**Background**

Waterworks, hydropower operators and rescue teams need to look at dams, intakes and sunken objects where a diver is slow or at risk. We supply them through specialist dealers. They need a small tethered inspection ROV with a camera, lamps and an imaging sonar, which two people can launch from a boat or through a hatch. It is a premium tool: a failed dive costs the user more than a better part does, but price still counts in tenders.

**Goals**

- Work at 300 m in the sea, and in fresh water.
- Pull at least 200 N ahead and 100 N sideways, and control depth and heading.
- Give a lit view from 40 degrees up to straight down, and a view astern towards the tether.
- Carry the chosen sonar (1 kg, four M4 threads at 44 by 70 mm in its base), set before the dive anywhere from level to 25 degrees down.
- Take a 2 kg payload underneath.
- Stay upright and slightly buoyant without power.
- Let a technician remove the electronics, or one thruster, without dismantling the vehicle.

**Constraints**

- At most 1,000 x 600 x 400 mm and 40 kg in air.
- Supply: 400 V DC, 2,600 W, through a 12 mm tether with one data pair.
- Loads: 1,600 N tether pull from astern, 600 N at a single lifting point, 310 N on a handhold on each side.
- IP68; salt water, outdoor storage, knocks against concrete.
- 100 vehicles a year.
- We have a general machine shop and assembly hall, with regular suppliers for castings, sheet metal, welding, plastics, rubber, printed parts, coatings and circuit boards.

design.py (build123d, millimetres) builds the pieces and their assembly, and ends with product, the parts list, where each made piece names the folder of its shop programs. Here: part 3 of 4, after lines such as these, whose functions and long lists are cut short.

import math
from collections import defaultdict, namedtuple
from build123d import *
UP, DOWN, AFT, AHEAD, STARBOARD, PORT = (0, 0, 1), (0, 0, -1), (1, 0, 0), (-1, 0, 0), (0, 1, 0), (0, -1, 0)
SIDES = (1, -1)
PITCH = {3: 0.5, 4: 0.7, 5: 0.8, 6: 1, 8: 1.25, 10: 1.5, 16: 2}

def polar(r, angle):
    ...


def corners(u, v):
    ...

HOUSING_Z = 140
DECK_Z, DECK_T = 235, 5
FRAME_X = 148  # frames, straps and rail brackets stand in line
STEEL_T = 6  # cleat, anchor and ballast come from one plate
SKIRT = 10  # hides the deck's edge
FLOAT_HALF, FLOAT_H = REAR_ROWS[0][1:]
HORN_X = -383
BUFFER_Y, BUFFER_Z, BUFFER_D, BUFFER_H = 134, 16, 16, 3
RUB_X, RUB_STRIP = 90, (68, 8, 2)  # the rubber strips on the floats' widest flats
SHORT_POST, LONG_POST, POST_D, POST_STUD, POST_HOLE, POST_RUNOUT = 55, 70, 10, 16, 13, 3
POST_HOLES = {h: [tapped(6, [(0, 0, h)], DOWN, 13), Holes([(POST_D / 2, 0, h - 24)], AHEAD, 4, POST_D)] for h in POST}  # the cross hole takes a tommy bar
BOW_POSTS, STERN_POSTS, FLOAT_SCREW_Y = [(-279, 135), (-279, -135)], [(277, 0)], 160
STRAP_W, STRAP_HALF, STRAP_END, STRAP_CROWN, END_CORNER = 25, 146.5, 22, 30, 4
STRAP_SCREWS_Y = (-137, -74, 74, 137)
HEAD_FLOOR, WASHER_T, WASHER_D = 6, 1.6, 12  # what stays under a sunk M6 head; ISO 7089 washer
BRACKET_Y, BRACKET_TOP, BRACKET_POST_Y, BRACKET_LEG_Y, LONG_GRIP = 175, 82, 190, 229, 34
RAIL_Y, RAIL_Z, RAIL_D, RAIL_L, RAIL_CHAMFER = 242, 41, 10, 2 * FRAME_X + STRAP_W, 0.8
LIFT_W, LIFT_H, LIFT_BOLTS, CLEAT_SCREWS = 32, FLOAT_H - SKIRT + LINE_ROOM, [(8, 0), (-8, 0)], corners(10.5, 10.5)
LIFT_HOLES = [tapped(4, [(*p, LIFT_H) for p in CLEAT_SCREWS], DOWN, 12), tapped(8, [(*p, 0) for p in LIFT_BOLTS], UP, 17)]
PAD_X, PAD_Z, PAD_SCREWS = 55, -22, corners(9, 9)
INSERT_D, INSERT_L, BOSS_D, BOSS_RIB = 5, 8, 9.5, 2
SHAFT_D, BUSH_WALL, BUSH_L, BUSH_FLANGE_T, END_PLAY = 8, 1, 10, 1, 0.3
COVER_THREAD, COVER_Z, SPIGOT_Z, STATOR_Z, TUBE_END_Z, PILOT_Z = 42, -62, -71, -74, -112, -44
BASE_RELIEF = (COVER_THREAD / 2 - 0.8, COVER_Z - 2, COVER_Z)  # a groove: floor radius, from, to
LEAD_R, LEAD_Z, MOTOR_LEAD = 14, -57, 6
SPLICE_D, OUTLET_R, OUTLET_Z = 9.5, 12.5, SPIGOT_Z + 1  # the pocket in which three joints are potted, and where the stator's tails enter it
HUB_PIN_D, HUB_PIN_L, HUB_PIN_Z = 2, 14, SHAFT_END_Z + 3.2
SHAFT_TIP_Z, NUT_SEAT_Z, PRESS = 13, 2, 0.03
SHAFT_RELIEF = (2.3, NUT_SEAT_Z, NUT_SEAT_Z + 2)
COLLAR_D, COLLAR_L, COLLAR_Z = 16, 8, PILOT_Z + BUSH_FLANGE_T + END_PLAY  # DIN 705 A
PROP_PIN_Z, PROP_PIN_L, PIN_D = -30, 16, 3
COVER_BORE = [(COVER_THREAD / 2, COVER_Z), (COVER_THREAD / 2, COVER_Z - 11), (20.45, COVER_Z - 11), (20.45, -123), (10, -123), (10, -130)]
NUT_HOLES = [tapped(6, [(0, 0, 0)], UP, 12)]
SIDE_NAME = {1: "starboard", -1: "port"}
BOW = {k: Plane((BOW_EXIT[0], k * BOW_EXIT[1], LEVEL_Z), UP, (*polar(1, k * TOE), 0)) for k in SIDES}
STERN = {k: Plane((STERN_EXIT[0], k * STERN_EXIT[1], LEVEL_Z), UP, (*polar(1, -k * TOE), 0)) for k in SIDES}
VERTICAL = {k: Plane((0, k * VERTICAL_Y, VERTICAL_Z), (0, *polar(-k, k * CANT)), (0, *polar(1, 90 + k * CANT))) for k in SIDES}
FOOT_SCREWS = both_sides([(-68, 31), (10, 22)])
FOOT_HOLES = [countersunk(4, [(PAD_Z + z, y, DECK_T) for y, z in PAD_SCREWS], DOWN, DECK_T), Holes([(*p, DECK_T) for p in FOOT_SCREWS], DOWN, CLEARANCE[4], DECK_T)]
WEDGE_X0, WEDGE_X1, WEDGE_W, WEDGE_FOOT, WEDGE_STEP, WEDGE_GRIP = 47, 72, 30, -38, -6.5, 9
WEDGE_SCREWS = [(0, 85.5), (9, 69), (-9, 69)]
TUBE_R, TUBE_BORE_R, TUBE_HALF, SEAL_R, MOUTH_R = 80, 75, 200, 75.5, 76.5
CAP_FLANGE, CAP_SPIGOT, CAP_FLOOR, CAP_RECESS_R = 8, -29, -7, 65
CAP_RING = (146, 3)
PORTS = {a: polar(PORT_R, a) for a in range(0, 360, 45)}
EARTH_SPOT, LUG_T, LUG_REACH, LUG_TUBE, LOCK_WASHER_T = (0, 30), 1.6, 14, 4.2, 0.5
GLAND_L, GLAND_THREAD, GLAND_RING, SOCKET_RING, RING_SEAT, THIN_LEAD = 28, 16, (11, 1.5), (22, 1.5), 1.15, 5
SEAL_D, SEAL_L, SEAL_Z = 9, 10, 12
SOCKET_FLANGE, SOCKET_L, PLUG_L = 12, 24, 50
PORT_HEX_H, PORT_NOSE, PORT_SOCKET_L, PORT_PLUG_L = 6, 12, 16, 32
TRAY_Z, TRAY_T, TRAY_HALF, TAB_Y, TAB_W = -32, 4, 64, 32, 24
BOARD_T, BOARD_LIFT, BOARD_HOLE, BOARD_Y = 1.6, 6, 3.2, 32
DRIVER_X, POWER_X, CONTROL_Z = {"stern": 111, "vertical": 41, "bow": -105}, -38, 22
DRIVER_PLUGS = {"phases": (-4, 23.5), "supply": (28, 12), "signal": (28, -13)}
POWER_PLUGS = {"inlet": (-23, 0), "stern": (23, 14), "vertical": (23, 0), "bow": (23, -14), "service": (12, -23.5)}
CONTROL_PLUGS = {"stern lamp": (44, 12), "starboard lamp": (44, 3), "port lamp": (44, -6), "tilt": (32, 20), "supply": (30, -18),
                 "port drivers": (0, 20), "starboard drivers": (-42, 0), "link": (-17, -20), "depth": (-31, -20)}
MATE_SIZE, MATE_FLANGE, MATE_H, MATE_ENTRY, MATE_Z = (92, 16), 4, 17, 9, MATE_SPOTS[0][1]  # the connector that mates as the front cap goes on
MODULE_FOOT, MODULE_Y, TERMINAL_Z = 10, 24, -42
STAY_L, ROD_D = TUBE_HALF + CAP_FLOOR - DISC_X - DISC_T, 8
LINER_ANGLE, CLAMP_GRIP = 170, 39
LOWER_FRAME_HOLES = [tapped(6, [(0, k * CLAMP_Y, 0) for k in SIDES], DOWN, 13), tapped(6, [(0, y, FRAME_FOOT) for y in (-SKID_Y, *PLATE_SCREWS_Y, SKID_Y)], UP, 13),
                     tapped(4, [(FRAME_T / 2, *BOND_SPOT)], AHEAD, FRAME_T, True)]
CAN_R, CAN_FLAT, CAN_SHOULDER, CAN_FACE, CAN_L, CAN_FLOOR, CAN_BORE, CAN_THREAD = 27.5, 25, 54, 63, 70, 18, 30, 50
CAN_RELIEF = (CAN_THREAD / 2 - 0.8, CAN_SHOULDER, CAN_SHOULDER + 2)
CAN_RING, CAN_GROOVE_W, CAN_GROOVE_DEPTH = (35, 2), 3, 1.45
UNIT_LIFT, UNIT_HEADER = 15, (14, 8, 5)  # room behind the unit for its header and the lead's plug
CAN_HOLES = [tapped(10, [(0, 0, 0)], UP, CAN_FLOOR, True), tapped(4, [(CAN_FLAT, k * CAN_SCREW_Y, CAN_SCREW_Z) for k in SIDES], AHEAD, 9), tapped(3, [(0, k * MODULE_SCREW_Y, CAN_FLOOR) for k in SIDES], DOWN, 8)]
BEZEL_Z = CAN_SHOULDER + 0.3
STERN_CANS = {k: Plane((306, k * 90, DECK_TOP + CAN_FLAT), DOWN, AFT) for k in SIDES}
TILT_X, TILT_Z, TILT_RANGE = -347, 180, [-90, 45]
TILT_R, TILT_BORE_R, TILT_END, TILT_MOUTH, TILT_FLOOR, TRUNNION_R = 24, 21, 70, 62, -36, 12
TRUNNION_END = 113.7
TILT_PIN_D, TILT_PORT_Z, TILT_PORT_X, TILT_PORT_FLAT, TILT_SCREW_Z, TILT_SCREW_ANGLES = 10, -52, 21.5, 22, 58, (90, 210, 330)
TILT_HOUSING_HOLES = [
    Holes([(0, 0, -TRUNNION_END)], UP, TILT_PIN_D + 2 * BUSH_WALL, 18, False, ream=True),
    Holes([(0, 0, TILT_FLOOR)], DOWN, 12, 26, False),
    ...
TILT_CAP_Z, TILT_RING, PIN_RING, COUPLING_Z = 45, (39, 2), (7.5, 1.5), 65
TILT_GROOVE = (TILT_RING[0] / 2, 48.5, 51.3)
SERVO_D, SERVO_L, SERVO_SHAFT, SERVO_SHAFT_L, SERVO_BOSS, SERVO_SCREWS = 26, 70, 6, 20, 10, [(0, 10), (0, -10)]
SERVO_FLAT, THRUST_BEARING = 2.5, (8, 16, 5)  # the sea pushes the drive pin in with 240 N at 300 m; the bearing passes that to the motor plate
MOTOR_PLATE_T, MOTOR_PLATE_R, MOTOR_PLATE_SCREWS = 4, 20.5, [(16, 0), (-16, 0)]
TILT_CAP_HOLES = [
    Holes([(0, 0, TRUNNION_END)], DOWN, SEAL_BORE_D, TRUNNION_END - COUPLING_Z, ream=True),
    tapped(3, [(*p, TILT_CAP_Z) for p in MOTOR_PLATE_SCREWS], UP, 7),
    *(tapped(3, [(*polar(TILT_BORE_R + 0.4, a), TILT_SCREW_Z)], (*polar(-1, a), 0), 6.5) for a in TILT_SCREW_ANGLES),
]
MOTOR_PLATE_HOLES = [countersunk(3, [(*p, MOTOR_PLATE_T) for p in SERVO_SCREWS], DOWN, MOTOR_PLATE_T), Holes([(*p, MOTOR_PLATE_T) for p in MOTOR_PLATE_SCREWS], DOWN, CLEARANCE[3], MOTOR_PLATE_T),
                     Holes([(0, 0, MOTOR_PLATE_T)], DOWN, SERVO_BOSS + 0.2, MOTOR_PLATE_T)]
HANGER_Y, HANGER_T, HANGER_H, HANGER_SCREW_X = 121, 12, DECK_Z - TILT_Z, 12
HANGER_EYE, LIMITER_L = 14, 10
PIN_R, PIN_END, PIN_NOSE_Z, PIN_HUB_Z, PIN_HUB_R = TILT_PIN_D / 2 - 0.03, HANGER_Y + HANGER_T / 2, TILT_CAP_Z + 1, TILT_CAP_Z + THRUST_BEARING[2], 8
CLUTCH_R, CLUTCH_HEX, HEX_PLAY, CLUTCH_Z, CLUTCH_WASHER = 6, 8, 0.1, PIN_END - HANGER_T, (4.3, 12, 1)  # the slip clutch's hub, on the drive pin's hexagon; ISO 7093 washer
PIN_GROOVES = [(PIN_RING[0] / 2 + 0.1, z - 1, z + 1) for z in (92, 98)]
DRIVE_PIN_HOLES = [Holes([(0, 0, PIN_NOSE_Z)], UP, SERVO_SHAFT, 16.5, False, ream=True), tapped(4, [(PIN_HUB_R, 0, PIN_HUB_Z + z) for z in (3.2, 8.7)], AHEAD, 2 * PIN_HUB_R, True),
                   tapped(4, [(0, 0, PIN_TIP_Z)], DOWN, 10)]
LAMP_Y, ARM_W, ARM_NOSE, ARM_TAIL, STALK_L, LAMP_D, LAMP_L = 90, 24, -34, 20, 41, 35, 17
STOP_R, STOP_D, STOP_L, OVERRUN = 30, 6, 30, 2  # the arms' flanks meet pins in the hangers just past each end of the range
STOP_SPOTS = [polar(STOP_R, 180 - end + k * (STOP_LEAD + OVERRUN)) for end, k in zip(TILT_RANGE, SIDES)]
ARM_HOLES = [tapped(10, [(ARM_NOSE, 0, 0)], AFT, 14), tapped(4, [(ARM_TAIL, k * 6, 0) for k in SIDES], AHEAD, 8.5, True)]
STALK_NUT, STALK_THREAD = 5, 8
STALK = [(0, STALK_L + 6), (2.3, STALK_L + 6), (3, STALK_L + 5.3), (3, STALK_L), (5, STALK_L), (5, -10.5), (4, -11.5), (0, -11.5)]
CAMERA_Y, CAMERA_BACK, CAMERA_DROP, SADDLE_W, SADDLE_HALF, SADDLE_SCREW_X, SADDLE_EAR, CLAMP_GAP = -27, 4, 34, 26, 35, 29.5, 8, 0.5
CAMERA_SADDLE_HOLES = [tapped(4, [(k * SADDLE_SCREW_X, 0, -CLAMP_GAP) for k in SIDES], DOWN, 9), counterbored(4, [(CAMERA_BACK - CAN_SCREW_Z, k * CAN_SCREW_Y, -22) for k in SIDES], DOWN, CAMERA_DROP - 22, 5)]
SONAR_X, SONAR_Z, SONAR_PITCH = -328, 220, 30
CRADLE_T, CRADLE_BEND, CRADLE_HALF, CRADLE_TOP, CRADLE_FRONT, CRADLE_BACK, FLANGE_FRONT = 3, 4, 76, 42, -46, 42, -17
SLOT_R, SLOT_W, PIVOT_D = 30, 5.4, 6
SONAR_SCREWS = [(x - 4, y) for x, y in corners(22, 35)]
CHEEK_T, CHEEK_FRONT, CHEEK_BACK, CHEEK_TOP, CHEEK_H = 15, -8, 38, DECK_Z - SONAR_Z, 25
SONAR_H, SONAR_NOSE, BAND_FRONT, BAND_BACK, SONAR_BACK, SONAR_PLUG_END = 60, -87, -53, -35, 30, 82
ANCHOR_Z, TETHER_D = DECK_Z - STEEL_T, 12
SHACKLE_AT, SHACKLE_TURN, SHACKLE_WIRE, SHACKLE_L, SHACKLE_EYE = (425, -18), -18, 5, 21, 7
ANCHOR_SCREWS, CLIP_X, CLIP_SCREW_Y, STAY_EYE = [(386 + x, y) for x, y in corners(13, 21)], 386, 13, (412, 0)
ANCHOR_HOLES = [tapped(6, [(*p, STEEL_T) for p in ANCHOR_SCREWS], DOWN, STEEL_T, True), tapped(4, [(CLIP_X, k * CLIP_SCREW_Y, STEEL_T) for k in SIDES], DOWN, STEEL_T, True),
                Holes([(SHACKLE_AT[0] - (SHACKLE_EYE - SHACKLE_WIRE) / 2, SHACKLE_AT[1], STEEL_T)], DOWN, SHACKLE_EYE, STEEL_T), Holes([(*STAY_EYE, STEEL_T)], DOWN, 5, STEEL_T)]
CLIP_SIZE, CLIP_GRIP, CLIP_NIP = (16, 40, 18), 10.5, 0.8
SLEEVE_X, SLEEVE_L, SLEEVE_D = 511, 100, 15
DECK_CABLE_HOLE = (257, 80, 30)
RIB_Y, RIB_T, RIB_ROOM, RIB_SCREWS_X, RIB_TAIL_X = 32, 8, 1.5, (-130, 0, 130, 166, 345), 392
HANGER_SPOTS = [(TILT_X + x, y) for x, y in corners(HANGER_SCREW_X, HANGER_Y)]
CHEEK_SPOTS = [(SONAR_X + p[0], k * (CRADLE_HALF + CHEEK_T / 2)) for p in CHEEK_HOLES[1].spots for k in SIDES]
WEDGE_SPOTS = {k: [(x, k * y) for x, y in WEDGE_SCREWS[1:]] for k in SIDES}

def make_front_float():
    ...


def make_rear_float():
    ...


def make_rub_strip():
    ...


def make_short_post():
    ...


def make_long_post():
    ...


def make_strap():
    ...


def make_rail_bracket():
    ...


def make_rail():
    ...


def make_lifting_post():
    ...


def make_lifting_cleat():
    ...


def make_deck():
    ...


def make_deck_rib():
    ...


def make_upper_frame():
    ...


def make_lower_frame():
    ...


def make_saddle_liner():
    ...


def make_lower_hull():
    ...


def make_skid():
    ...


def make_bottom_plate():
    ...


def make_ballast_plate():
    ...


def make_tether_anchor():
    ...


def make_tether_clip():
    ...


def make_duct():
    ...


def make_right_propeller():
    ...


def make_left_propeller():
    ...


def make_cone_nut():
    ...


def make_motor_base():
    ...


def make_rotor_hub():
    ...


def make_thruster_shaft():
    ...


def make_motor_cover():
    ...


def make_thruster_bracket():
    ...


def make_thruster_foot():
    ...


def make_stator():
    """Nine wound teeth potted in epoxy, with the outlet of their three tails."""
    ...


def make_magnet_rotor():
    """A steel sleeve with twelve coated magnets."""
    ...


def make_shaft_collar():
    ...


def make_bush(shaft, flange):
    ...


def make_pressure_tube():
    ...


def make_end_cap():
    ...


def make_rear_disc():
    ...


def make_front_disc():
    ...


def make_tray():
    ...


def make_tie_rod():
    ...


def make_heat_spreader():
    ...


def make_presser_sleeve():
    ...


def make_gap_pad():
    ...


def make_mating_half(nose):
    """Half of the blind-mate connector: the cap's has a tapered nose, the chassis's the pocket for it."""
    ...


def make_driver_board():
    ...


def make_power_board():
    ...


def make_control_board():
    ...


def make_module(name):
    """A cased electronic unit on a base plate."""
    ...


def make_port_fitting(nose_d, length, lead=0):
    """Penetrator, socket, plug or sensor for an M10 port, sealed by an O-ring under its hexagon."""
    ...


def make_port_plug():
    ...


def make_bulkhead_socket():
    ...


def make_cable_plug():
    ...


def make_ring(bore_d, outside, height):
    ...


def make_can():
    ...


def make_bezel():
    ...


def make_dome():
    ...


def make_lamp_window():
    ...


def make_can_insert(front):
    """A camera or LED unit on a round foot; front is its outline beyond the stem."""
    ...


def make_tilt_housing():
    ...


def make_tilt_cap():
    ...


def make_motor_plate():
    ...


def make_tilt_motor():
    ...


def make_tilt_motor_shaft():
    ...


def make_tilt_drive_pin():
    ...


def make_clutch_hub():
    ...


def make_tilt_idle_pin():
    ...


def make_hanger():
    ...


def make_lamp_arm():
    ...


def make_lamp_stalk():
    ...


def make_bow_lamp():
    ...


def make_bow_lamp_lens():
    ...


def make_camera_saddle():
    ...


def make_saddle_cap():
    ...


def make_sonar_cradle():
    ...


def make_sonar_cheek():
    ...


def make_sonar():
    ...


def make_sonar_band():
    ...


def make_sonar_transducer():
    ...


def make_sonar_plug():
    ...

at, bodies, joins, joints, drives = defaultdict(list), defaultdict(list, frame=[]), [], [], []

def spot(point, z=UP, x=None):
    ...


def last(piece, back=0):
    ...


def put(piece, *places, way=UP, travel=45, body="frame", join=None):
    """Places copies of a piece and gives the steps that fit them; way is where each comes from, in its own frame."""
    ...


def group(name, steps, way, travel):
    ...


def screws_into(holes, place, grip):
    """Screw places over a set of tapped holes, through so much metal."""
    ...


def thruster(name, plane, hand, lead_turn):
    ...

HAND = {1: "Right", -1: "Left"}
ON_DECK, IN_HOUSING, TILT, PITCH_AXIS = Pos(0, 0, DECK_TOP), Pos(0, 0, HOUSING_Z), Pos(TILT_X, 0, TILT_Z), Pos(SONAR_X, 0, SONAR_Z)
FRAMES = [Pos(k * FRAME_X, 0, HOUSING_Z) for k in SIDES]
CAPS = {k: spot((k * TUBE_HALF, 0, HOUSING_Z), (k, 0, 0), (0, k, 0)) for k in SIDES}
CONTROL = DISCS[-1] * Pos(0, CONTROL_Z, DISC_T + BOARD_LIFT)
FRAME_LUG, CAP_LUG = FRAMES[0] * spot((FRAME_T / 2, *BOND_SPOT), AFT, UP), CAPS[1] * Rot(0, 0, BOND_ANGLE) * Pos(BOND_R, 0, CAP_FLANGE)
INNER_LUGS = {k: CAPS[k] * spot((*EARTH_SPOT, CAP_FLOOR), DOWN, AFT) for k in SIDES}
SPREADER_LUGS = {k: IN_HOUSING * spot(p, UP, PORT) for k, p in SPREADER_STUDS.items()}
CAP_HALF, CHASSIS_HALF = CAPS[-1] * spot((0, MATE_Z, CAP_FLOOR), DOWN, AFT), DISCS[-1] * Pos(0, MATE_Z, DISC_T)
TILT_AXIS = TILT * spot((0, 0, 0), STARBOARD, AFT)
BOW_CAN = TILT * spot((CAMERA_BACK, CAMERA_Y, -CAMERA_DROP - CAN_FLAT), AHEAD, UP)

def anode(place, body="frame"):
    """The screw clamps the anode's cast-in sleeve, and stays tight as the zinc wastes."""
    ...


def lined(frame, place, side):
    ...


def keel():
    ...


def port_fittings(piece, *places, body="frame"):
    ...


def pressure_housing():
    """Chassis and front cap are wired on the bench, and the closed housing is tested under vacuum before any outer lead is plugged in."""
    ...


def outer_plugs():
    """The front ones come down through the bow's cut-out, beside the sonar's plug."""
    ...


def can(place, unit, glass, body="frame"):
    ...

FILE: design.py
def camera_head():
    head, plate = "camera head", TILT_AXIS * Pos(0, 0, TILT_CAP_Z - MOTOR_PLATE_T)
    drive = put("Tilt motor", plate, body=head)
    drive[0]["put"] += put("Tilt motor shaft", plate)[0]["put"]
    drive += put("Motor plate", plate, body=head) + put("Sunk screw M3x8", *(plate * Pos(p) for p in MOTOR_PLATE_HOLES[0].spots), body=head)
    # The pin is pushed home on its thrust bearing, and both set screws are tightened on the shaft's flat
    drive += put("Thrust bearing", TILT_AXIS * Pos(0, 0, TILT_CAP_Z), body=head) + put("Tilt drive pin", TILT_AXIS)
    drive += put("Set screw M4x4", *screws_into(DRIVE_PIN_HOLES[1], TILT_AXIS, SERVO_FLAT + 4 - PIN_HUB_R))
    drive += put("Pin O-ring", *(TILT_AXIS * Pos(0, 0, start + 1) for _, start, _ in PIN_GROOVES))
    cap = put("Tilt cap", TILT_AXIS, body=head) + put("Tilt bush", TILT_AXIS * Pos(0, 0, TRUNNION_END), body=head, join=("Tilt cap-1", "press"))
    cap += put("Tilt O-ring", TILT_AXIS * Pos(0, 0, sum(TILT_GROOVE[1:]) / 2), way=DOWN, body=head) + group("tilt motor", drive, PORT, 90)
    cap += put("Cap screw M3x10", *screws_into(TILT_CAP_HOLES[1], TILT_AXIS, MOTOR_PLATE_T), travel=80, body=head)
    steps = put("Tilt housing", TILT_AXIS, body=head) + put("Tilt bush", TILT_AXIS * spot((0, 0, -TRUNNION_END), DOWN), body=head, join=("Tilt housing-1", "press"))
    steps += port_fittings("Signal penetrator", *screws_into(TILT_HOUSING_HOLES[2], TILT_AXIS, 0), body=head) + group("tilt drive", cap, STARBOARD, 95)
    steps += put("Button screw M3x8", *(TILT_AXIS * spot((*polar(TILT_R, a), TILT_SCREW_Z), (*polar(1, a), 0)) for a in TILT_SCREW_ANGLES), body=head)
    steps += anode(*screws_into(TILT_HOUSING_HOLES[3], TILT_AXIS, 0), head)
    saddle = TILT * Pos(0, CAMERA_Y, 0)
    camera = can(BOW_CAN, "Camera", "Dome", head) + put("Camera saddle", saddle, body=head) + put("Cap screw M4x12", *screws_into(CAN_HOLES[1], BOW_CAN, 5), body=head)
    steps += group("bow camera", camera, DOWN, 50) + put("Saddle cap", saddle, body=head, join=("Tilt housing-1", "clamp"))
    steps += put("Cap screw M4x16", *screws_into(CAMERA_SADDLE_HOLES[0], saddle, SADDLE_EAR + CLAMP_GAP), body=head)
    for k in SIDES:
        arm, hanger = TILT * Pos(0, k * LAMP_Y, 0), TILT * Pos(0, k * HANGER_Y, 0)
        stalk = arm * spot((ARM_NOSE, 0, 0), AHEAD, UP)
        steps += put("Lamp arm", arm, way=(0, k, 0), travel=55, body=head) + put("Set screw M4x8", *screws_into(ARM_HOLES[1], arm, 0), body=head)
        lamp = put("Bow lamp", stalk * Pos(0, 0, STALK_L), body=head)
        lamp[0]["put"] += put("Bow lamp lens", stalk * Pos(0, 0, STALK_L), body=head)[0]["put"]
        lamp += put("Lamp stalk", stalk, way=DOWN, body=head) + put("Stalk nut", stalk, way=DOWN, body=head)
        eye = put("Hanger", hanger) + put("Stop pin", *(hanger * spot((x, k * HANGER_T / 2, z), (0, -k, 0)) for x, z in STOP_SPOTS), join=(last("Hanger"), "press"))
        if k == 1:
            # A knock turns the hub in this ring before it harms the gearbox; the servo then finds its zero again on a stop.
            # Ring and hub are pressed into the hanger as it lies on the anvil, so that no pressing force reaches the thrust bearing or the motor
            eye += put("Tolerance ring", TILT_AXIS * Pos(0, 0, HANGER_Y - LIMITER_L / 2), way=DOWN, join=(last("Hanger"), "press"))
            eye += put("Clutch hub", TILT_AXIS, way=DOWN, join=("Tolerance ring-1", "press"))
        else:
            eye += put("Tilt idle pin", TILT * spot((0, 0, 0), PORT, AFT), way=DOWN, join=(last("Hanger"), "press"))
        steps += group(SIDE_NAME[k] + " lamp", lamp, AHEAD, 40) + group(SIDE_NAME[k] + " hanger", eye, (0, k, 0), 45)
    # The hub slides onto the greased hexagon, and the screw draws it against the pin's shoulder
    return steps + put("Clutch washer", TILT_AXIS * Pos(0, 0, PIN_END)) + put("Button screw M4x10", TILT_AXIS * Pos(0, 0, PIN_END + CLUTCH_WASHER[2]))


def sonar():
    seat = PITCH_AXIS * Pos(0, 0, CRADLE_TOP)
    steps = put("Sonar", seat, body="sonar")
    for piece in ("Sonar band", "Sonar transducer"):
        steps[0]["put"] += put(piece, seat, body="sonar")[0]["put"]
    steps += put("Sonar plug", seat * spot((SONAR_BACK, 0, SONAR_H / 2 - 4), AFT), body="sonar") + put("Sonar cradle", PITCH_AXIS, way=DOWN, body="sonar")
    steps += put("Button screw M4x10", *(seat * spot((*p, -CRADLE_T), DOWN) for p in SONAR_SCREWS), body="sonar")
    for k in SIDES:
        clamp = PITCH_AXIS * spot((SLOT_R, k * (CRADLE_HALF - CRADLE_T), 0), (0, -k, 0))
        steps += put("Sonar cheek", PITCH_AXIS * Pos(0, k * (CRADLE_HALF + CHEEK_T / 2), 0), way=(0, k, 0)) + put("Pivot screw", PITCH_AXIS * spot((0, k * CRADLE_HALF, 0), (0, -k, 0)))
        steps += put("Clamp washer", clamp) + put("Cap screw M5x16", clamp * Pos(0, 0, 1))
    return steps


def deck():
    steps = put("Deck", Pos(0, 0, DECK_Z)) + put("Lifting post", ON_DECK) + put("Cap screw M8x20", *screws_into(LIFT_HOLES[1], ON_DECK, DECK_T))
    for k in SIDES:
        steps += put("Deck rib", ON_DECK * spot((0, k * RIB_Y + RIB_T / 2, 0), PORT, AFT), way=STARBOARD)
        steps += put("Sunk screw M4x12", spot((RIB_TAIL_X, k * RIB_Y, DECK_Z), DOWN)) + put("Cap screw M4x12", *(spot((x, k * RIB_Y, DECK_Z), DOWN) for x in RIB_SCREWS_X))
    steps += put("Short post", *(ON_DECK * Pos(p) for p in BOW_POSTS + STERN_POSTS)) + put("Lock nut", *(spot((*p, DECK_Z), DOWN) for p in BOW_POSTS + STERN_POSTS))
    steps += put("Grommet", *(Pos(DECK_CABLE_HOLE[0], k * DECK_CABLE_HOLE[1], DECK_Z + DECK_T / 2) for k in SIDES))
    for k, name, unit, glass in ((1, "stern camera", "Camera", "Dome"), (-1, "stern lamp", "LED unit", "Lamp window")):
        steps += group(name, can(STERN_CANS[k].location, unit, glass), UP, 40) + put("Sunk screw M4x12", *screws_into(CAN_HOLES[1], STERN_CANS[k].location, DECK_T))
    anchor = Pos(0, 0, ANCHOR_Z)
    shackle = anchor * Pos(*SHACKLE_AT, STEEL_T / 2) * Rot(0, 0, SHACKLE_TURN)
    steps += put("Tether anchor", anchor, way=DOWN) + put("Sunk screw M6x12", *screws_into(ANCHOR_HOLES[0], anchor, DECK_T))
    steps += put("Shackle", shackle, way=AFT, body="shackle") + put("Shackle pin", shackle, body="shackle")
    steps += group("sonar", sonar(), AHEAD, 150) + put("Sunk screw M4x12", *(ON_DECK * Pos(p) for p in CHEEK_SPOTS))
    steps += group("camera head", camera_head(), DOWN, 60) + put("Sunk screw M4x12", *(ON_DECK * Pos(p) for p in HANGER_SPOTS))
    for k in SIDES:
        for end, plane, hand in (("bow", BOW[k], HAND[k]), ("stern", STERN[k], HAND[-k])):
            name, foot = f"{SIDE_NAME[k]} {end} thruster", plane.location * spot((PAD_X, 0, 0), AFT, UP)
            level = thruster(name, plane, hand, 180) + put("Thruster foot", foot) + put("Sunk screw M4x12", *(foot * Pos(p) for p in FOOT_HOLES[0].spots))
            steps += group(name, level, DOWN, 130) + put("Button screw M4x10", *(foot * spot(p, DOWN) for p in FOOT_SCREWS))
        name, place = f"{SIDE_NAME[k]} vertical thruster", VERTICAL[k].location
        canted = thruster(name, VERTICAL[k], HAND[k], 0) + put("Thruster bracket", place, way=AFT)
        canted += put("Cap screw M4x16", *(place * spot((PAD_X + WEDGE_GRIP, y, PAD_Z + z), AFT) for y, z in PAD_SCREWS))
        steps += group(name, canted, (0, k, 0), 170) + put("Button screw M4x10", ON_DECK * Pos(0, k * WEDGE_SCREWS[0][1]))
        steps += put("Sunk screw M4x12", *(ON_DECK * Pos(p) for p in WEDGE_SPOTS[k]))
    return steps


def topsides():
    screwed, under_brackets = [*BOW_POSTS, *STERN_POSTS, *corners(FRAME_X, FLOAT_SCREW_Y)], corners(FRAME_X, BRACKET_POST_Y)
    under_straps = [(k * FRAME_X, y) for k in SIDES for y in STRAP_SCREWS_Y]
    steps = put("Short post", *(ON_DECK * Pos(p) for p in corners(FRAME_X, FLOAT_SCREW_Y) + under_brackets)) + put("Long post", *(ON_DECK * Pos(p) for p in under_straps))
    skirt = ON_DECK * Pos(0, 0, -SKIRT)
    steps += put("Front float", skirt, travel=110) + put("Rear float", skirt, travel=110)
    steps += put("Bow buffer", *(skirt * spot((HORN_X, k * BUFFER_Y, BUFFER_Z), AFT) for k in SIDES), way=DOWN, join=("Front float-1", "glue"))
    for i, body in zip(SIDES, ("Rear float-1", "Front float-1")):
        steps += put("Rub strip", *(skirt * spot((i * RUB_X, k * FLOAT_HALF, RUB_STRIP[1] / 2), (0, k, 0), AFT) for k in SIDES), join=(body, "glue"))
    steps += put("Wide washer", *(ON_DECK * Pos(*p, SHORT_POST) for p in screwed)) + put("Button screw M6x12", *(ON_DECK * Pos(*p, SHORT_POST + WASHER_T) for p in screwed))
    steps += put("Lifting cleat", ON_DECK * Pos(0, 0, LIFT_H)) + put("Cap screw M4x16", *screws_into(LIFT_HOLES[0], ON_DECK, STEEL_T))
    steps += put("Strap", *(ON_DECK * Pos(k * FRAME_X, 0, LONG_POST) for k in SIDES)) + put("Strap washer", *(ON_DECK * Pos(*p, LONG_POST + HEAD_FLOOR) for p in under_straps))
    steps += put("Set screw M6x8", *(ON_DECK * Pos(k * FRAME_X, 0, LONG_POST + STRAP_CROWN - 0.5) for k in SIDES))  # they plug the spare threads
    for side in (ON_DECK, ON_DECK * Rot(0, 0, 180)):
        steps += put("Rail bracket", *(side * Pos(k * FRAME_X, 0, 0) for k in SIDES), travel=100) + put("Rail", side * spot((0, RAIL_Y, RAIL_Z - 0.1), AFT), travel=RAIL_L + 10)
    steps += put("Cap screw M6x16", *(ON_DECK * Pos(*p, LONG_POST + HEAD_FLOOR + WASHER_T) for p in under_straps), *(ON_DECK * Pos(*p, SHORT_POST + HEAD_FLOOR) for p in under_brackets))
    steps += put("Cap screw M6x50", *(ON_DECK * Pos(*p, LONG_GRIP) for p in corners(FRAME_X, BRACKET_LEG_Y)), travel=90)
    steps += put("Set screw M4x8", *(ON_DECK * Pos(*p, RAIL_Z - 0.1 + RAIL_D / 2 + 8) for p in corners(FRAME_X, RAIL_Y)))
    clip = Pos(CLIP_X, 0, ANCHOR_Z)
    return steps + put("Tether clip", clip, way=DOWN) + put("Cap screw M4x16", *(clip * spot((0, k * CLIP_SCREW_Y, -CLIP_GRIP), DOWN) for k in SIDES))


# Screws, cone nuts and lamps go on with a thread locker that is safe on plastics; anode and earth screws go in dry, on bare metal
order = keel() + group("pressure housing", pressure_housing(), UP, 100)
for frame_name, frame_place in zip(("rear", "front"), FRAMES):
    order += group(frame_name + " upper frame", lined("Upper frame", frame_place, UP), UP, 100)
    order += put("Cap screw M6x50", *screws_into(LOWER_FRAME_HOLES[0], frame_place, CLAMP_GRIP), travel=115)
    joins.append([last("Saddle liner"), "Pressure tube-1", "clamp"])
order += group("deck", deck(), UP, 170) + outer_plugs() + topsides()
# For service: take off the tether with its clip, the rear plugs and the bond lead, open the vent, lever the rear cap out by its slots, and draw the chassis aft


# ---- Cables


def lead(d, *points, moving=0, body="camera head", finish="black rubber"):
    """A cable along straight runs, its corners bent to a radius of four diameters where they fit; the first points may ride on a moving body."""
    points = [Vector(p) for p in points]
    runs = [b - a for a, b in zip(points, points[1:])]
    wanted = [0, *(4 * d * math.tan(math.radians(a.get_angle(b)) / 2) for a, b in zip(runs, runs[1:])), 0]
    share = [min(1, (run.length - 0.5) / (wanted[i] + wanted[i + 1] or 1)) for i, run in enumerate(runs)]
    through = []
    for i, point in enumerate(points):
        back = wanted[i] * min(share[max(i - 1, 0):i + 1])
        for run, k in [(runs[j], k) for j, k in ((i - 1, -1), (i, 1)) if 0 <= j < len(runs)]:
            through.append([body if i < moving else "frame", [round(v, 2) for v in point + run.normalized() * (k * back)], [round(v, 3) for v in run.normalized()]])
    return {"d": d, "finish": finish, "through": through}


def inner(*points):
    return [(x, y, HOUSING_Z + z) for x, y, z in points]


def down_to(x, k, plug, lane, height=0.5):
    """From a lane above the tray down into a plug of the board at x, on side k."""
    return inner(*((x + plug[0], k * BOARD_Y + plug[1], z) for z in (lane, TRAY_Z + TRAY_T + BOARD_LIFT + BOARD_T + height)))


def to_control(plug, stand=11):
    return [(CONTROL * Pos(*CONTROL_PLUGS[plug], BOARD_T + z)).position for z in (stand, 0.5)]


def from_motor(plane, k, reach):
    """From the pocket in the motor base where the lead is spliced to the stator's tails and potted."""
    return [plane.from_local_coords((k * r, 0, LEAD_Z)) for r in (LEAD_R, reach)]


def to_plug(k, angle, stand=24):
    """Into the outer plug at a port of cap k."""
    return [(CAPS[k] * Pos(*PORTS[angle], CAP_FLANGE + PORT_PLUG_L + z)).position for z in (stand, 0)]


def from_socket(k, angle, stand=10):
    """From the inner end of what stands in a port of cap k."""
    return [(CAPS[k] * Pos(*PORTS[angle], CAP_FLANGE - GLAND_THREAD - z)).position for z in (0, stand)]


def to_half(half, y, edge, stand=8):
    """Into the upper (1) or lower (-1) edge of one half of the blind-mate connector."""
    x = (half * Pos(0, 0, 11)).position.X
    return inner(*((x, y, MATE_Z + edge * (MATE_SIZE[1] / 2 + z)) for z in (stand, 0)))


def from_lug(lug, reach):
    return [(lug * Pos(r, 0, LUG_TUBE / 2)).position for r in (LUG_REACH, reach)]


def from_can(place, reach):
    return [(place * Pos(0, 0, z)).position for z in (CAN_FLOOR + UNIT_LIFT - UNIT_HEADER[2], -reach)]


RED, BLUE, GREEN, PALE, ORANGE = (colour + " plastic" for colour in ("red", "blue", "green", "grey", "orange"))
PHASE_LEAD, SOCKET_TAIL_X = 4, TUBE_HALF - 10.5


def side_cables(k):
    phases, header, rear, front, upper = DRIVER_PLUGS["phases"], 12, 90 - 90 * k, 90 + 90 * k, 90 - 45 * k
    for plane, way in ((BOW[k], -1), (STERN[k], -1), (VERTICAL[k], 1)):
        yield lead(PHASE_LEAD, *(plane.from_local_coords((way * r, 0, z)) for r, z in ((OUTLET_R, OUTLET_Z), (LEAD_R, LEAD_Z))), finish=RED)
    yield lead(MOTOR_LEAD, *from_motor(BOW[k], -1, 66), (-268, k * 92, 109), *to_plug(-1, front, 28))
    yield lead(3, *from_socket(-1, front), to_half(CAP_HALF, k * 42, 1)[1], finish=RED)
    yield lead(PHASE_LEAD, to_half(CHASSIS_HALF, k * 44, 1)[1], *inner((-169, k * 58, 8), (-136, k * 55, 13)), *down_to(DRIVER_X["bow"], k, phases, 13, header), finish=RED)
    yield lead(MOTOR_LEAD, *from_motor(STERN[k], -1, 68), (272, k * 96, 107), *to_plug(1, rear))
    yield lead(PHASE_LEAD, *from_socket(1, rear, 30), *inner((136, k * 55, 13)), *down_to(DRIVER_X["stern"], k, phases, 13, header), finish=RED)
    yield lead(MOTOR_LEAD, *from_motor(VERTICAL[k], 1, 46), (60, k * 95, 200), (110, k * PORTS[45][0], 228), (264, k * PORTS[45][0], 228), *to_plug(1, upper))
    yield lead(PHASE_LEAD, *from_socket(1, upper), *inner((160, k * 34, 32), (110, k * 34, 32)), *down_to(DRIVER_X["vertical"], k, phases, 22, header), finish=RED)
    lamp_port, lamp_y = {1: (90, -26), -1: (45, -34)}[k]
    yield lead(THIN_LEAD, (TILT_X + ARM_NOSE - STALK_L, k * LAMP_Y, TILT_Z - 11), (-408, k * LAMP_Y, TILT_Z - 11), (-380, k * LAMP_Y, TILT_Z - 24), (-345, k * LAMP_Y, TILT_Z - 26),
               (-298, k * 90, 120), (-260, k * 78, 165), *to_plug(-1, lamp_port, 20), moving=4)
    yield lead(2.5, *from_socket(-1, lamp_port), *to_half(CAP_HALF, lamp_y, 1), finish=RED)
    yield lead(2.5, *to_control(SIDE_NAME[k] + " lamp")[::-1], *inner((-177, lamp_y - 6, 0)), to_half(CHASSIS_HALF, lamp_y, 1)[1], finish=RED)
    yield lead(4, *inner((SOCKET_TAIL_X, k * 3, 0), (173, k * 3, 0), (173, k * MODULE_Y, TERMINAL_Z), (133.5, k * MODULE_Y, TERMINAL_Z)), finish=ORANGE)
    yield lead(6, *inner((22.5, k * MODULE_Y, TERMINAL_Z), (1, k * MODULE_Y, TERMINAL_Z), (1, k * MODULE_Y, 28)), *down_to(POWER_X, k, POWER_PLUGS["inlet"], 28), finish=RED)
    for lane, (end, x) in enumerate(DRIVER_X.items()):
        yield lead(4, *down_to(POWER_X, k, POWER_PLUGS[end], 16 - 5 * lane)[::-1], *down_to(x, k, DRIVER_PLUGS["supply"], 16 - 5 * lane), finish=RED)
        yield lead(2, *to_control(SIDE_NAME[k] + " drivers", 14)[::-1], *inner((-179, k * 58, 20 - 3 * lane), (-146, k * 58, 20 - 3 * lane)), *down_to(x, k, DRIVER_PLUGS["signal"], 24), finish=PALE)


def outer_cables():
    tether_z, plug_z = ANCHOR_Z - (TETHER_D - CLIP_NIP) / 2, SONAR_Z + CRADLE_TOP + SONAR_H / 2 - 4
    yield lead(TETHER_D, *inner((TUBE_HALF + CAP_FLANGE + PLUG_L, 0, 0), (288, 0, 0)), (346, 0, tether_z), (SLEEVE_X, 0, tether_z), finish="yellow plastic")
    yield lead(SLEEVE_D, (SLEEVE_X, 0, tether_z), (SLEEVE_X + SLEEVE_L, 0, tether_z), finish="yellow plastic")
    yield lead(2.5, (*STAY_EYE, DECK_Z + 1.3), (430, 0, DECK_Z + 1.3), (SLEEVE_X, 0, ANCHOR_Z + 1.5), finish="stainless steel")
    # The sonar's lead has a bight to starboard, away from the camera, which pays out as the sonar pitches down
    yield lead(7, (SONAR_X + SONAR_PLUG_END, 0, plug_z), (-222, 0, plug_z), (-222, 0, 240), (-286, 56, 220), (-286, 56, 150),
               *inner((-284, 0, 0), (-TUBE_HALF - CAP_FLANGE - PLUG_L, 0, 0)), moving=1, body="sonar")
    # The servo's and the camera's leads hang in loops, one to each side of the camera, long enough for the whole tilt
    yield lead(THIN_LEAD, (TILT_X, TILT_PORT_Z, TILT_Z), (TILT_X + 68, TILT_PORT_Z, TILT_Z), (TILT_X + 68, -62, 150), (-281, -64, 116), (-328, -64, 108), (-328, -64, 62), (-262, -56, 62), *to_plug(-1, 315, 20), moving=3)
    for rise, colour in ((1.3, "red"), (0, "grey"), (-1.3, "black")):
        yield lead(1.2, *((TILT * Pos(u, v, rise)).position for u, v in ((0, TILT_CAP_Z - MOTOR_PLATE_T - SERVO_L), (-2, TILT_PORT_Z), (6, TILT_PORT_Z))), moving=3, finish=colour + " plastic")
    yield lead(THIN_LEAD, *from_can(BOW_CAN, 46), (-297, 5, 121), (-297, 54, 121), (-345, 54, 110), (-345, 46, 62), (-275, 40, 62), *to_plug(-1, 225), moving=3)
    yield lead(THIN_LEAD, *from_can(STERN_CANS[1].location, 47), (257, 78, 222), (278, 30, 170), *to_plug(1, 315, 38))
    yield lead(THIN_LEAD, *from_can(STERN_CANS[-1].location, 47), (257, -78, 222), (272, -40, 205), *to_plug(1, 90))


def inner_cables():
    """Every supply runs twisted with its return."""
    low = TERMINAL_Z
    for start, y in ((inner((-SOCKET_TAIL_X, 0, 0), (-182, 0, 0)), 12), (from_socket(-1, 135), 30)):  # sonar, depth sensor
        yield lead(2.5, *start, *to_half(CAP_HALF, y, 1), finish=BLUE)
    for angle, y in ((225, 28), (315, -20)):  # bow camera, tilt servo
        yield lead(2.5, *from_socket(-1, angle), to_half(CAP_HALF, y, -1)[1], finish=BLUE)
    for y in (22, 28):  # sonar and bow camera, on to the switch
        yield lead(2.5, *to_half(CHASSIS_HALF, y, -1, 12)[::-1], *inner((-140.5, y, low)), finish=BLUE)
    for plug, y in (("tilt", -20), ("depth", 30)):
        yield lead(2, *to_control(plug)[::-1], *inner((-176, y, -6)), to_half(CHASSIS_HALF, y, 1)[1], finish=PALE)
    yield lead(3, *from_socket(1, 315, 16), *inner((130, 44, low), (-100, 44, low), (-118, 34.5, low)), finish=BLUE)
    yield lead(2.5, *from_socket(1, 90, 70), *inner((60, 0, 44), (-120, -56, 23), (-177, -56, 23)), *to_control("stern lamp"), finish=RED)
    yield lead(2.5, *inner((SOCKET_TAIL_X, 0, -3), (176, 0, -3), (176, 6, low), (-2, 6, low), (-10, 18, low), (-20.5, 18, low)), finish=BLUE)
    for y, colour in ((20, BLUE), (28, RED)):
        yield lead(2.5, *inner((-79.5, y, low), (-95.5, y, low)), finish=colour)
    yield lead(3, *down_to(POWER_X, -1, POWER_PLUGS["service"], 4)[::-1], *inner((-3, -31, 4), (-3, -31, low), (-20.5, -31, low)), finish=RED)
    yield lead(2.5, *inner((-79.5, -17, low), (-163, -17, low), (-163, 17, low), (-140.5, 17, low)), finish=RED)
    yield lead(3, *inner((-79.5, -28, low), (-166, -28, low), (-167, -52, -36), (-173, -52, -12)), *to_control("supply"), finish=RED)
    yield lead(2.5, *inner((-140.5, 32, low), (-166, 32, low), (-167, 52, -36), (-173, 52, -12)), *to_control("link"), finish=BLUE)


def earth_cables():
    pin = inner((168, 0, 5), (SOCKET_TAIL_X, 0, 5))
    yield lead(3, *from_lug(INNER_LUGS[1], 30), *inner((168, 30, 8)), *pin, finish=GREEN)
    yield lead(3, *from_lug(SPREADER_LUGS[1], 24), *inner((151, -43, -41.5), (168, -38, -43)), *pin, finish=GREEN)
    yield lead(3, *from_lug(SPREADER_LUGS[-1], 24), *inner((-151, -43, -41.5)), *to_half(CHASSIS_HALF, -40, -1, 15), finish=GREEN)
    yield lead(3, *from_lug(INNER_LUGS[-1], 26), *to_half(CAP_HALF, -38, 1), finish=GREEN)
    yield lead(3, *from_lug(CAP_LUG, 72), *from_lug(FRAME_LUG, 81)[::-1], finish=GREEN)


# ---- Parts list


def thread(male, d, start, end, pitch=None, at_xy=(0, 0)):
    return {"male": male, "d": d, "pitch": pitch or PITCH[d], "from": [*at_xy, start], "to": [*at_xy, end]}


def post_threads(height):
    return [thread(True, 6, -POST_STUD, -POST_RUNOUT), thread(False, 6, height, height - POST_HOLES[height][0].thread)]


def fits(*faces):
    """Round faces that seal, run or press, each by its band, its radius and a height on it; sizes before anodising."""
    return {"general": "ISO 2768-mK", "features": [{"at": [r, 0, z], "size": band, "ra": 0.8} for band, r, z in faces]}


def floors(*grooves):
    return [("h8", r, (start + end) / 2) for r, start, end in grooves]


def made(material, finish, *names, **more):
    return {name: {"folder": name.lower().replace(" ", "_"), "material": material, "finish": finish, **more} for name in names}


def bought(what, material, finish, grams, *threads):
    return {"bought": what, "material": material, "finish": finish, "grams": grams, **({"threads": list(threads)} if threads else {})}


def stainless(what):
    return {"bought": what, "material": STEEL, "finish": "stainless steel"}

def standoff(sizes, material, finish, grams):
    m, across_flats, length, stud, depth = sizes
    return bought(f"male-female hexagon standoff M{m} x {length} + {stud}, {across_flats} across flats, {finish}", material, finish, grams, thread(True, m, -1.5 * PITCH[m], -stud), thread(False, m, length, length - depth))


ALLOY, SHEET_ALLOY, STEEL, ACETAL = "aluminium 6061-T6", "aluminium 5052-H32", "stainless steel 316", "acetal (POM)"
ANODISED, GREY, BLACK, YELLOW = "#232326 paint", "#4a4a4e paint", "#1b1b1d plastic", "#fbea1e paint"  # the first two are dyed anodising, which covers the seal faces too, and no paint
SCREW_STANDARD = {"Cap": "ISO4762", "Button": "ISO7380", "Sunk": "ISO10642", "Set": "ISO4026"}
SCREWS = {name: (name.split()[0], *map(int, name.split(" M")[1].split("x"))) for name in at if " screw M" in name}
O_RINGS = {"Cap O-ring": CAP_RING, "Port O-ring": GLAND_RING, "Socket O-ring": SOCKET_RING, "Can O-ring": CAN_RING, "Tilt O-ring": TILT_RING, "Pin O-ring": PIN_RING}
STANDOFFS = {"Chassis standoff": (4, 7, STAY_L, 8, 8), "Board standoff": (3, 5.5, BOARD_LIFT, 6, 4.5), "Unit standoff": (3, 5.5, UNIT_LIFT, 6, 7)}
PORT_THREAD = thread(True, 10, 0, -GLAND_THREAD)
PORT_SOCKET_THREADS, PORT_PLUG_THREAD = [PORT_THREAD, thread(True, PORT_NOSE, PORT_SOCKET_L, PORT_HEX_H, 1)], thread(False, PORT_NOSE, PORT_HEX_H + 1, PORT_SOCKET_L, 1)
SOCKET_THREADS, PLUG_THREAD = [thread(True, 16, 0, -18), thread(True, 24, SOCKET_L, SOCKET_FLANGE, 1.5)], thread(False, 24, SOCKET_FLANGE + 1, SOCKET_L, 1.5)
THRUSTER_MOTOR = "frameless outer-rotor brushless motor 3136, 9 teeth, 12 magnets, epoxy potted to run flooded, 48 V, 90 KV, 400 W, 0.9 N m"
TILT_MOTOR = "servo gear motor 26 mm, planetary gearbox 236:1, 12 V, 6 W, 20 rpm, 1.5 N m, with absolute encoder, driver and one-wire serial bus"
SONAR = "multibeam imaging sonar, 12 to 32 V, 20 W, Ethernet, 300 m"
BOW_LAMP = "subsea LED lamp, 12 V, 15 W, 1500 lm, 300 m"
PENETRATOR = "cable penetrator gland M10 with compression seal, {} mm cable, 300 m"
SHACKLE = "long D shackle 5 mm, stainless A4, 250 kg"
BLIND_MATE = "blind-mate drawer connector, {}, floating, 8 contacts of 20 A and 24 of 3 A, earth first"

pieces = {
    **made("foam", YELLOW, "Front float", "Rear float"),  # cast rigid polyurethane at FOAM_DENSITY: 8.4 l in front and 8.5 l behind, 2.1 kg each
    **made("ASA", "#fbea1e plastic", "Lower hull"),
    **made("HDPE", BLACK, "Skid", "Bottom plate"),
    **made("PBT-GF30", BLACK, "Duct"),
    **made("PA12", BLACK, "Right propeller", "Left propeller"),
    **made(ACETAL, BLACK, "Rear disc", "Front disc", "Tether clip", "Strap"),
    **made(ACETAL, BLACK, "Motor cover", threads=[thread(False, COVER_THREAD, COVER_Z, COVER_BORE[1][1], 1)]),
    **made("rubber EPDM", "black rubber", "Saddle liner", "Rub strip"),
    **made(SHEET_ALLOY, GREY, "Deck", "Sonar cradle", "Thruster foot"),
    **made(SHEET_ALLOY, "aluminium", "Tray"),
    **made("aluminium 6063-T6", "aluminium", "Heat spreader"),
    **made(ALLOY, "aluminium", "Motor plate"),
    **made(ALLOY, "aluminium", "Tie rod"),
    **made(ALLOY, ANODISED, "Deck rib", "Rail bracket", "Lifting post", "Upper frame", "Lower frame", "Rotor hub", "Thruster bracket", "Pressure tube", "End cap", "Hanger", "Camera saddle", "Saddle cap", "Sonar cheek"),
    **made(ALLOY, "aluminium", "Tilt housing", "Tilt cap"),
    **made(ALLOY, GREY, "Lamp arm", threads=[{"male": False, "d": 10, "pitch": PITCH[10], "from": [ARM_NOSE, 0, 0], "to": [ARM_NOSE + ARM_HOLES[0].thread, 0, 0]}]),
    **made(ALLOY, ANODISED, "Motor base", threads=[thread(True, COVER_THREAD, SPIGOT_Z, BASE_RELIEF[1], 1)]),
    **made(ALLOY, ANODISED, "Cone nut", threads=[thread(False, 6, 0, NUT_HOLES[0].thread)]),
    **made(ALLOY, ANODISED, "Can", threads=[thread(True, CAN_THREAD, CAN_FACE, CAN_RELIEF[2], 1)]),
    **made(ALLOY, ANODISED, "Bezel", threads=[thread(False, CAN_THREAD, BEZEL_Z, CAN_FACE, 1)]),
    **made(STEEL, "#232326 paint", "Rail"),  # cold-drawn bar
    **made(STEEL, "stainless steel", "Lifting cleat", "Ballast plate", "Tether anchor", "Tilt drive pin", "Tilt idle pin", "Clutch hub"),
    **made(STEEL, "stainless steel", "Thruster shaft", threads=[thread(True, 6, SHAFT_TIP_Z, SHAFT_RELIEF[2])]),
    **made(STEEL, "stainless steel", "Lamp stalk", threads=[thread(True, 10, STALK[-1][1], STALK_THREAD)]),  # cold-drawn bar
    **made(STEEL, "stainless steel", "Short post", threads=post_threads(SHORT_POST)),
    **made(STEEL, "stainless steel", "Long post", threads=post_threads(LONG_POST)),
    **made("FR4", "green plastic", "Driver board", "Power board", "Control board"),
    "Thruster stator": bought(THRUSTER_MOTOR, "epoxy", "dark green plastic", 125),
    "Thruster rotor": bought(THRUSTER_MOTOR, "stainless steel 430", "stainless steel", 100),
    "Shaft bush": bought("flanged plain bush 8 x 10 x 10, flange 15, plastic, water lubricated", "filled PPS", "dark grey plastic", 0.6),
    "Tilt bush": bought("flanged plain bush 10 x 12 x 10, flange 18, plastic, water lubricated", "filled PPS", "dark grey plastic", 0.7),
    "Shaft collar": bought("shaft collar DIN 705 A 8, stainless A4", STEEL, "stainless steel", 9, {"male": False, "d": 4, "pitch": PITCH[4], "from": [COLLAR_D / 2, 0, COLLAR_L / 2], "to": [SHAFT_D / 2, 0, COLLAR_L / 2]}),
    "Tilt motor": bought(TILT_MOTOR, "steel", "zinc steel", 150, *(thread(False, 3, 0, -6, at_xy=p) for p in SERVO_SCREWS)),
    "Tilt motor shaft": bought(TILT_MOTOR, STEEL, "stainless steel", 6),
    "Thrust bearing": bought("miniature thrust ball bearing F8-16M, 8 x 16 x 5, washers and balls of stainless 440C, 58 HRC, greased", "stainless steel 440C", "stainless steel", 4),  # it runs in the dry, behind the pin's O-rings
    "Tolerance ring": bought("tolerance ring 12 x 14 x 10, stainless, torque limiter that slips at 2.5 N m", STEEL, "stainless steel", 0.7),
    "Clutch washer": bought("large washer ISO 7093 M4, stainless A4", STEEL, "stainless steel", 0.8),
    "Sonar": bought(SONAR, "aluminium", "#303032 paint", 540, *(thread(False, 4, 0, 10, at_xy=p) for p in SONAR_SCREWS),
                    {"male": True, "d": 14, "pitch": 1, "from": [SONAR_BACK, 0, SONAR_H / 2 - 4], "to": [SONAR_BACK + 12, 0, SONAR_H / 2 - 4]}),
    "Sonar band": bought(SONAR, "polyurethane", "#2f8fe6 plastic", 150),
    "Sonar transducer": bought(SONAR, "polyurethane", BLACK, 290),
    "Sonar plug": bought("wet-mate cable plug, 6 pins, keyed, locking sleeve M14", "polyurethane", BLACK, 30, thread(False, 14, 1, 12, 1)),
    "Camera": bought("network camera module, 1080p, 12 V, 2 W, with wide lens", "aluminium", BLACK, 30),
    "LED unit": bought("LED unit with driver and collimator, 12 V, 10 W", "aluminium", "aluminium", 30),
    "Dome": bought("optical glass dome port 36 x 3.5, flange 44", "glass", "clear", 22),
    "Lamp window": bought("stepped glass window 44 x 6.5", "glass", "clear", 21),
    "Bow lamp": bought(BOW_LAMP, "aluminium", "#2c3a30 paint", 38, thread(False, 6, 0, 7.5)),
    "Bow lamp lens": bought(BOW_LAMP, "glass", "clear", 5),
    "Bus converter": bought("isolated DC-DC bus converter, 400 V to 48 V, 1500 W, input fuse, chassis mount", "aluminium", "aluminium", 150),
    "Service converter": bought("isolated DC-DC converter, 48 V to 12 V, 100 W, quarter brick, output trimmed up by 5%", "aluminium", "aluminium", 75),
    "Tether modem": bought("power-line Ethernet modem, 12 V, 3 W", "ABS", "dark blue plastic", 40),
    "Network switch": bought("Ethernet switch, 5 ports with power feed and serial bridge, 12 V, 2 W, each feed limited to 2.5 A", "ABS", "dark blue plastic", 35),
    "Thruster socket": bought("subsea bulkhead connector M10, 3 pins, keyed, 20 A, 300 m", "aluminium", ANODISED, 12, *PORT_SOCKET_THREADS),
    "Thruster plug": bought("subsea cable plug, 3 pins, keyed, 20 A, locking sleeve M12", "polyurethane", BLACK, 8, PORT_PLUG_THREAD),
    "Signal socket": bought("subsea bulkhead connector M10, 8 pins, keyed, 3 A, 300 m", "aluminium", ANODISED, 12, *PORT_SOCKET_THREADS),
    "Signal plug": bought("subsea cable plug, 8 pins, keyed, 3 A, locking sleeve M12", "polyurethane", BLACK, 8, PORT_PLUG_THREAD),
    "Cap connector": bought(BLIND_MATE.format("plug"), "PBT-GF30", BLACK, 45),
    "Chassis connector": bought(BLIND_MATE.format("socket"), "PBT-GF30", BLACK, 35),
    "Gap pad": bought("thermal gap pad 44 x 14 x 7, 3 W/mK, 30 Shore 00, self-adhesive", "silicone", "grey rubber", 10.5),
    "Presser sleeve": bought("rubber sleeve 8 x 24 x 20, 60 Shore A", "rubber EPDM", "black rubber", 9),
    "Signal penetrator": bought(PENETRATOR.format(THIN_LEAD), "aluminium", ANODISED, 14, PORT_THREAD),
    "Signal lead seal": bought(PENETRATOR.format(THIN_LEAD), "rubber NBR", "black rubber", 0.5),
    "Blanking plug": bought("blank penetrator M10", "aluminium", ANODISED, 8, PORT_THREAD),
    "Vacuum vent plug": bought("vacuum test and pressure relief vent plug M10", "aluminium", ANODISED, 12, PORT_THREAD),
    "Depth sensor": bought("pressure sensor 30 bar, I2C, 3.3 V, potted in an M10 penetrator", "aluminium", ANODISED, 12, PORT_THREAD),
    "Bulkhead socket": bought("wet-mate bulkhead connector M16, 6 pins, keyed, 600 V, 10 A", "aluminium", ANODISED, 60, *SOCKET_THREADS),
    "Cable plug": bought("wet-mate cable plug, 6 pins, keyed, 600 V, 10 A, locking sleeve M24", "polyurethane", BLACK, 35, PLUG_THREAD),
    "Sonar socket": bought("wet-mate bulkhead connector M16, 8 pins, keyed", "aluminium", ANODISED, 60, *SOCKET_THREADS),  # the tether's plug doesn't go into it
    "Sonar lead plug": bought("wet-mate cable plug, 8 pins, keyed, locking sleeve M24", "polyurethane", BLACK, 35, PLUG_THREAD),
    "Anode": bought("zinc anode 24 x 8 with a cast-in steel sleeve", "zinc", "zinc", 25),
    "Shackle": bought(SHACKLE, STEEL, "stainless steel", 16, thread(False, 5, -4.5, -10.5)),
    "Shackle pin": bought("screw pin M5 of the shackle, stainless A4", STEEL, "stainless steel", 5, thread(True, 5, -4.5, -10.5)),
    "Pivot screw": bought("shoulder screw 6 x 10, M5, ISO 7379, stainless A4", STEEL, "stainless steel", 5, thread(True, 5, 0, -9.5)),
    "Chassis screw": bought("shoulder screw 5 x 6, M4, stainless A4", STEEL, "stainless steel", 3.5, thread(True, 4, 0, -7)),
    "Wide washer": bought("large washer ISO 7093 M6, stainless A4", STEEL, "stainless steel", 2.8),
    "Earth lug": bought("bare ring terminal 2.5 mm2, M4", "copper, tinned", "tin", 1.2),
    "Lock washer": bought("serrated lock washer DIN 6798 A 4.3, stainless A4", STEEL, "stainless steel", 0.2),
    "Grommet": bought("rubber grommet for a 30 mm hole, 30 x 24, 5 mm panel", "rubber EPDM", "black rubber", 5),
    "Chassis standoff": standoff(STANDOFFS["Chassis standoff"], "brass", "brass", 10.82),
    "Board standoff": standoff(STANDOFFS["Board standoff"], "brass", "brass", 1.41),
    "Unit standoff": standoff(STANDOFFS["Unit standoff"], "brass", "brass", 3.2),
    "Bow buffer": {"bought": f"FOOT {BUFFER_D}x{BUFFER_H}"},
    "Insert": stainless(f"INSERT M4x{INSERT_L}"),
    "Stop pin": stainless(f"ISO2338 {STOP_D}x{STOP_L}"),
    "Hub pin": bought(f"grooved pin ISO 8740 {HUB_PIN_D} x {HUB_PIN_L}, stainless", STEEL, "stainless steel", 0.35),
    "Propeller pin": stainless(f"ISO2338 {PIN_D}x{PROP_PIN_L}"),
    "Lock nut": stainless("ISO7040 M6"),
    "Stalk nut": stainless("ISO4035 M10"),
    "Clamp washer": stainless("ISO7089 M5"),
    "Strap washer": stainless("ISO7089 M6"),
    **{name: stainless(f"{SCREW_STANDARD[kind]} M{m}x{length}") for name, (kind, m, length) in SCREWS.items()},
    **{name: {"bought": f"ORING {size[0]}x{size[1]}", "material": "rubber NBR"} for name, size in O_RINGS.items()},
}


def copies(name, piece):
    return [place * piece for place in at[name]]


if __name__ == "__main__":
    assembly = Compound(children=[
        *copies("Front float", make_front_float()),  # Front float
        *copies("Rear float", make_rear_float()),  # Rear float
        *copies("Lower hull", make_lower_hull()),  # Lower hull
        *copies("Skid", make_skid()),  # Skid
        *copies("Bottom plate", make_bottom_plate()),  # Bottom plate
        *copies("Duct", make_duct()),  # Duct
        *copies("Right propeller", make_right_propeller()),  # Right propeller
        *copies("Left propeller", make_left_propeller()),  # Left propeller
        *copies("Rear disc", make_rear_disc()),  # Rear disc
        *copies("Front disc", make_front_disc()),  # Front disc
        *copies("Tether clip", make_tether_clip()),  # Tether clip
        *copies("Motor cover", make_motor_cover()),  # Motor cover
        *copies("Saddle liner", make_saddle_liner()),  # Saddle liner
        *copies("Rub strip", make_rub_strip()),  # Rub strip
        *copies("Deck", make_deck()),  # Deck
        *copies("Deck rib", make_deck_rib()),  # Deck rib
        *copies("Thruster foot", make_thruster_foot()),  # Thruster foot
        *copies("Sonar cradle", make_sonar_cradle()),  # Sonar cradle
        *copies("Tray", make_tray()),  # Tray
        *copies("Heat spreader", make_heat_spreader()),  # Heat spreader
        *copies("Motor plate", make_motor_plate()),  # Motor plate
        *copies("Tie rod", make_tie_rod()),  # Tie rod
        *copies("Strap", make_strap()),  # Strap
        *copies("Rail bracket", make_rail_bracket()),  # Rail bracket
        *copies("Lifting post", make_lifting_post()),  # Lifting post
        *copies("Upper frame", make_upper_frame()),  # Upper frame
        *copies("Lower frame", make_lower_frame()),  # Lower frame
        *copies("Rotor hub", make_rotor_hub()),  # Rotor hub
        *copies("Thruster bracket", make_thruster_bracket()),  # Thruster bracket
        *copies("Pressure tube", make_pressure_tube()),  # Pressure tube
        *copies("End cap", make_end_cap()),  # End cap
        *copies("Hanger", make_hanger()),  # Hanger
        *copies("Camera saddle", make_camera_saddle()),  # Camera saddle
        *copies("Saddle cap", make_saddle_cap()),  # Saddle cap
        *copies("Sonar cheek", make_sonar_cheek()),  # Sonar cheek
        *copies("Tilt housing", make_tilt_housing()),  # Tilt housing
        *copies("Tilt cap", make_tilt_cap()),  # Tilt cap
        *copies("Lamp arm", make_lamp_arm()),  # Lamp arm
        *copies("Motor base", make_motor_base()),  # Motor base
        *copies("Cone nut", make_cone_nut()),  # Cone nut
        *copies("Can", make_can()),  # Can
        *copies("Bezel", make_bezel()),  # Bezel
        *copies("Rail", make_rail()),  # Rail
        *copies("Lifting cleat", make_lifting_cleat()),  # Lifting cleat
        *copies("Ballast plate", make_ballast_plate()),  # Ballast plate
        *copies("Tether anchor", make_tether_anchor()),  # Tether anchor
        *copies("Tilt drive pin", make_tilt_drive_pin()),  # Tilt drive pin
        *copies("Tilt idle pin", make_tilt_idle_pin()),  # Tilt idle pin
        *copies("Clutch hub", make_clutch_hub()),  # Clutch hub
        *copies("Thruster shaft", make_thruster_shaft()),  # Thruster shaft
        *copies("Lamp stalk", make_lamp_stalk()),  # Lamp stalk
        *copies("Short post", make_short_post()),  # Short post
        *copies("Long post", make_long_post()),  # Long post
        *copies("Driver board", make_driver_board()),  # Driver board
        *copies("Power board", make_power_board()),  # Power board
        *copies("Control board", make_control_board()),  # Control board
        *copies("Thruster stator", make_stator()),  # Thruster stator
        *copies("Thruster rotor", make_magnet_rotor()),  # Thruster rotor
        *copies("Shaft bush", make_bush(SHAFT_D, 15)),  # Shaft bush
        *copies("Tilt bush", make_bush(TILT_PIN_D, 18)),  # Tilt bush
        *copies("Shaft collar", make_shaft_collar()),  # Shaft collar
        *copies("Tilt motor", make_tilt_motor()),  # Tilt motor
        *copies("Tilt motor shaft", make_tilt_motor_shaft()),  # Tilt motor shaft
        *copies("Thrust bearing", make_ring(*THRUST_BEARING)),  # Thrust bearing
        *copies("Tolerance ring", make_ring(2 * CLUTCH_R - 0.06, HANGER_EYE + 0.06, LIMITER_L)),  # Tolerance ring
        *copies("Clutch washer", make_ring(*CLUTCH_WASHER)),  # Clutch washer
        *copies("Sonar", make_sonar()),  # Sonar
        *copies("Sonar band", make_sonar_band()),  # Sonar band
        *copies("Sonar transducer", make_sonar_transducer()),  # Sonar transducer
        *copies("Sonar plug", make_sonar_plug()),  # Sonar plug
        *copies("Camera", make_can_insert([(7, 35), (6, 35), (6, 38), (0, 38)])),  # Camera
        *copies("LED unit", make_can_insert([(7, 28), (0, 28)])),  # LED unit
        *copies("Dome", make_dome()),  # Dome
        *copies("Lamp window", make_lamp_window()),  # Lamp window
        *copies("Bow lamp", make_bow_lamp()),  # Bow lamp
        *copies("Bow lamp lens", make_bow_lamp_lens()),  # Bow lamp lens
        *copies("Bus converter", make_module("Bus converter")),  # Bus converter
        *copies("Service converter", make_module("Service converter")),  # Service converter
        *copies("Tether modem", make_module("Tether modem")),  # Tether modem
        *copies("Network switch", make_module("Network switch")),  # Network switch
        *copies("Thruster socket", make_port_fitting(PORT_NOSE, PORT_SOCKET_L)),  # Thruster socket
        *copies("Thruster plug", make_port_plug()),  # Thruster plug
        *copies("Signal socket", make_port_fitting(PORT_NOSE, PORT_SOCKET_L)),  # Signal socket
        *copies("Signal plug", make_port_plug()),  # Signal plug
        *copies("Cap connector", make_mating_half(nose=True)),  # Cap connector
        *copies("Chassis connector", make_mating_half(nose=False)),  # Chassis connector
        *copies("Gap pad", make_gap_pad()),  # Gap pad
        *copies("Presser sleeve", make_presser_sleeve()),  # Presser sleeve
        *copies("Signal penetrator", make_port_fitting(13, GLAND_L, THIN_LEAD)),  # Signal penetrator
        *copies("Signal lead seal", make_ring(THIN_LEAD, SEAL_D, SEAL_L)),  # Signal lead seal
        *copies("Blanking plug", make_port_fitting(12, 8)),  # Blanking plug
        *copies("Vacuum vent plug", make_port_fitting(14, 20)),  # Vacuum vent plug
        *copies("Depth sensor", make_port_fitting(10, 12)),  # Depth sensor
        *copies("Bulkhead socket", make_bulkhead_socket()),  # Bulkhead socket
        *copies("Cable plug", make_cable_plug()),  # Cable plug
        *copies("Sonar socket", make_bulkhead_socket()),  # Sonar socket
        *copies("Sonar lead plug", make_cable_plug()),  # Sonar lead plug
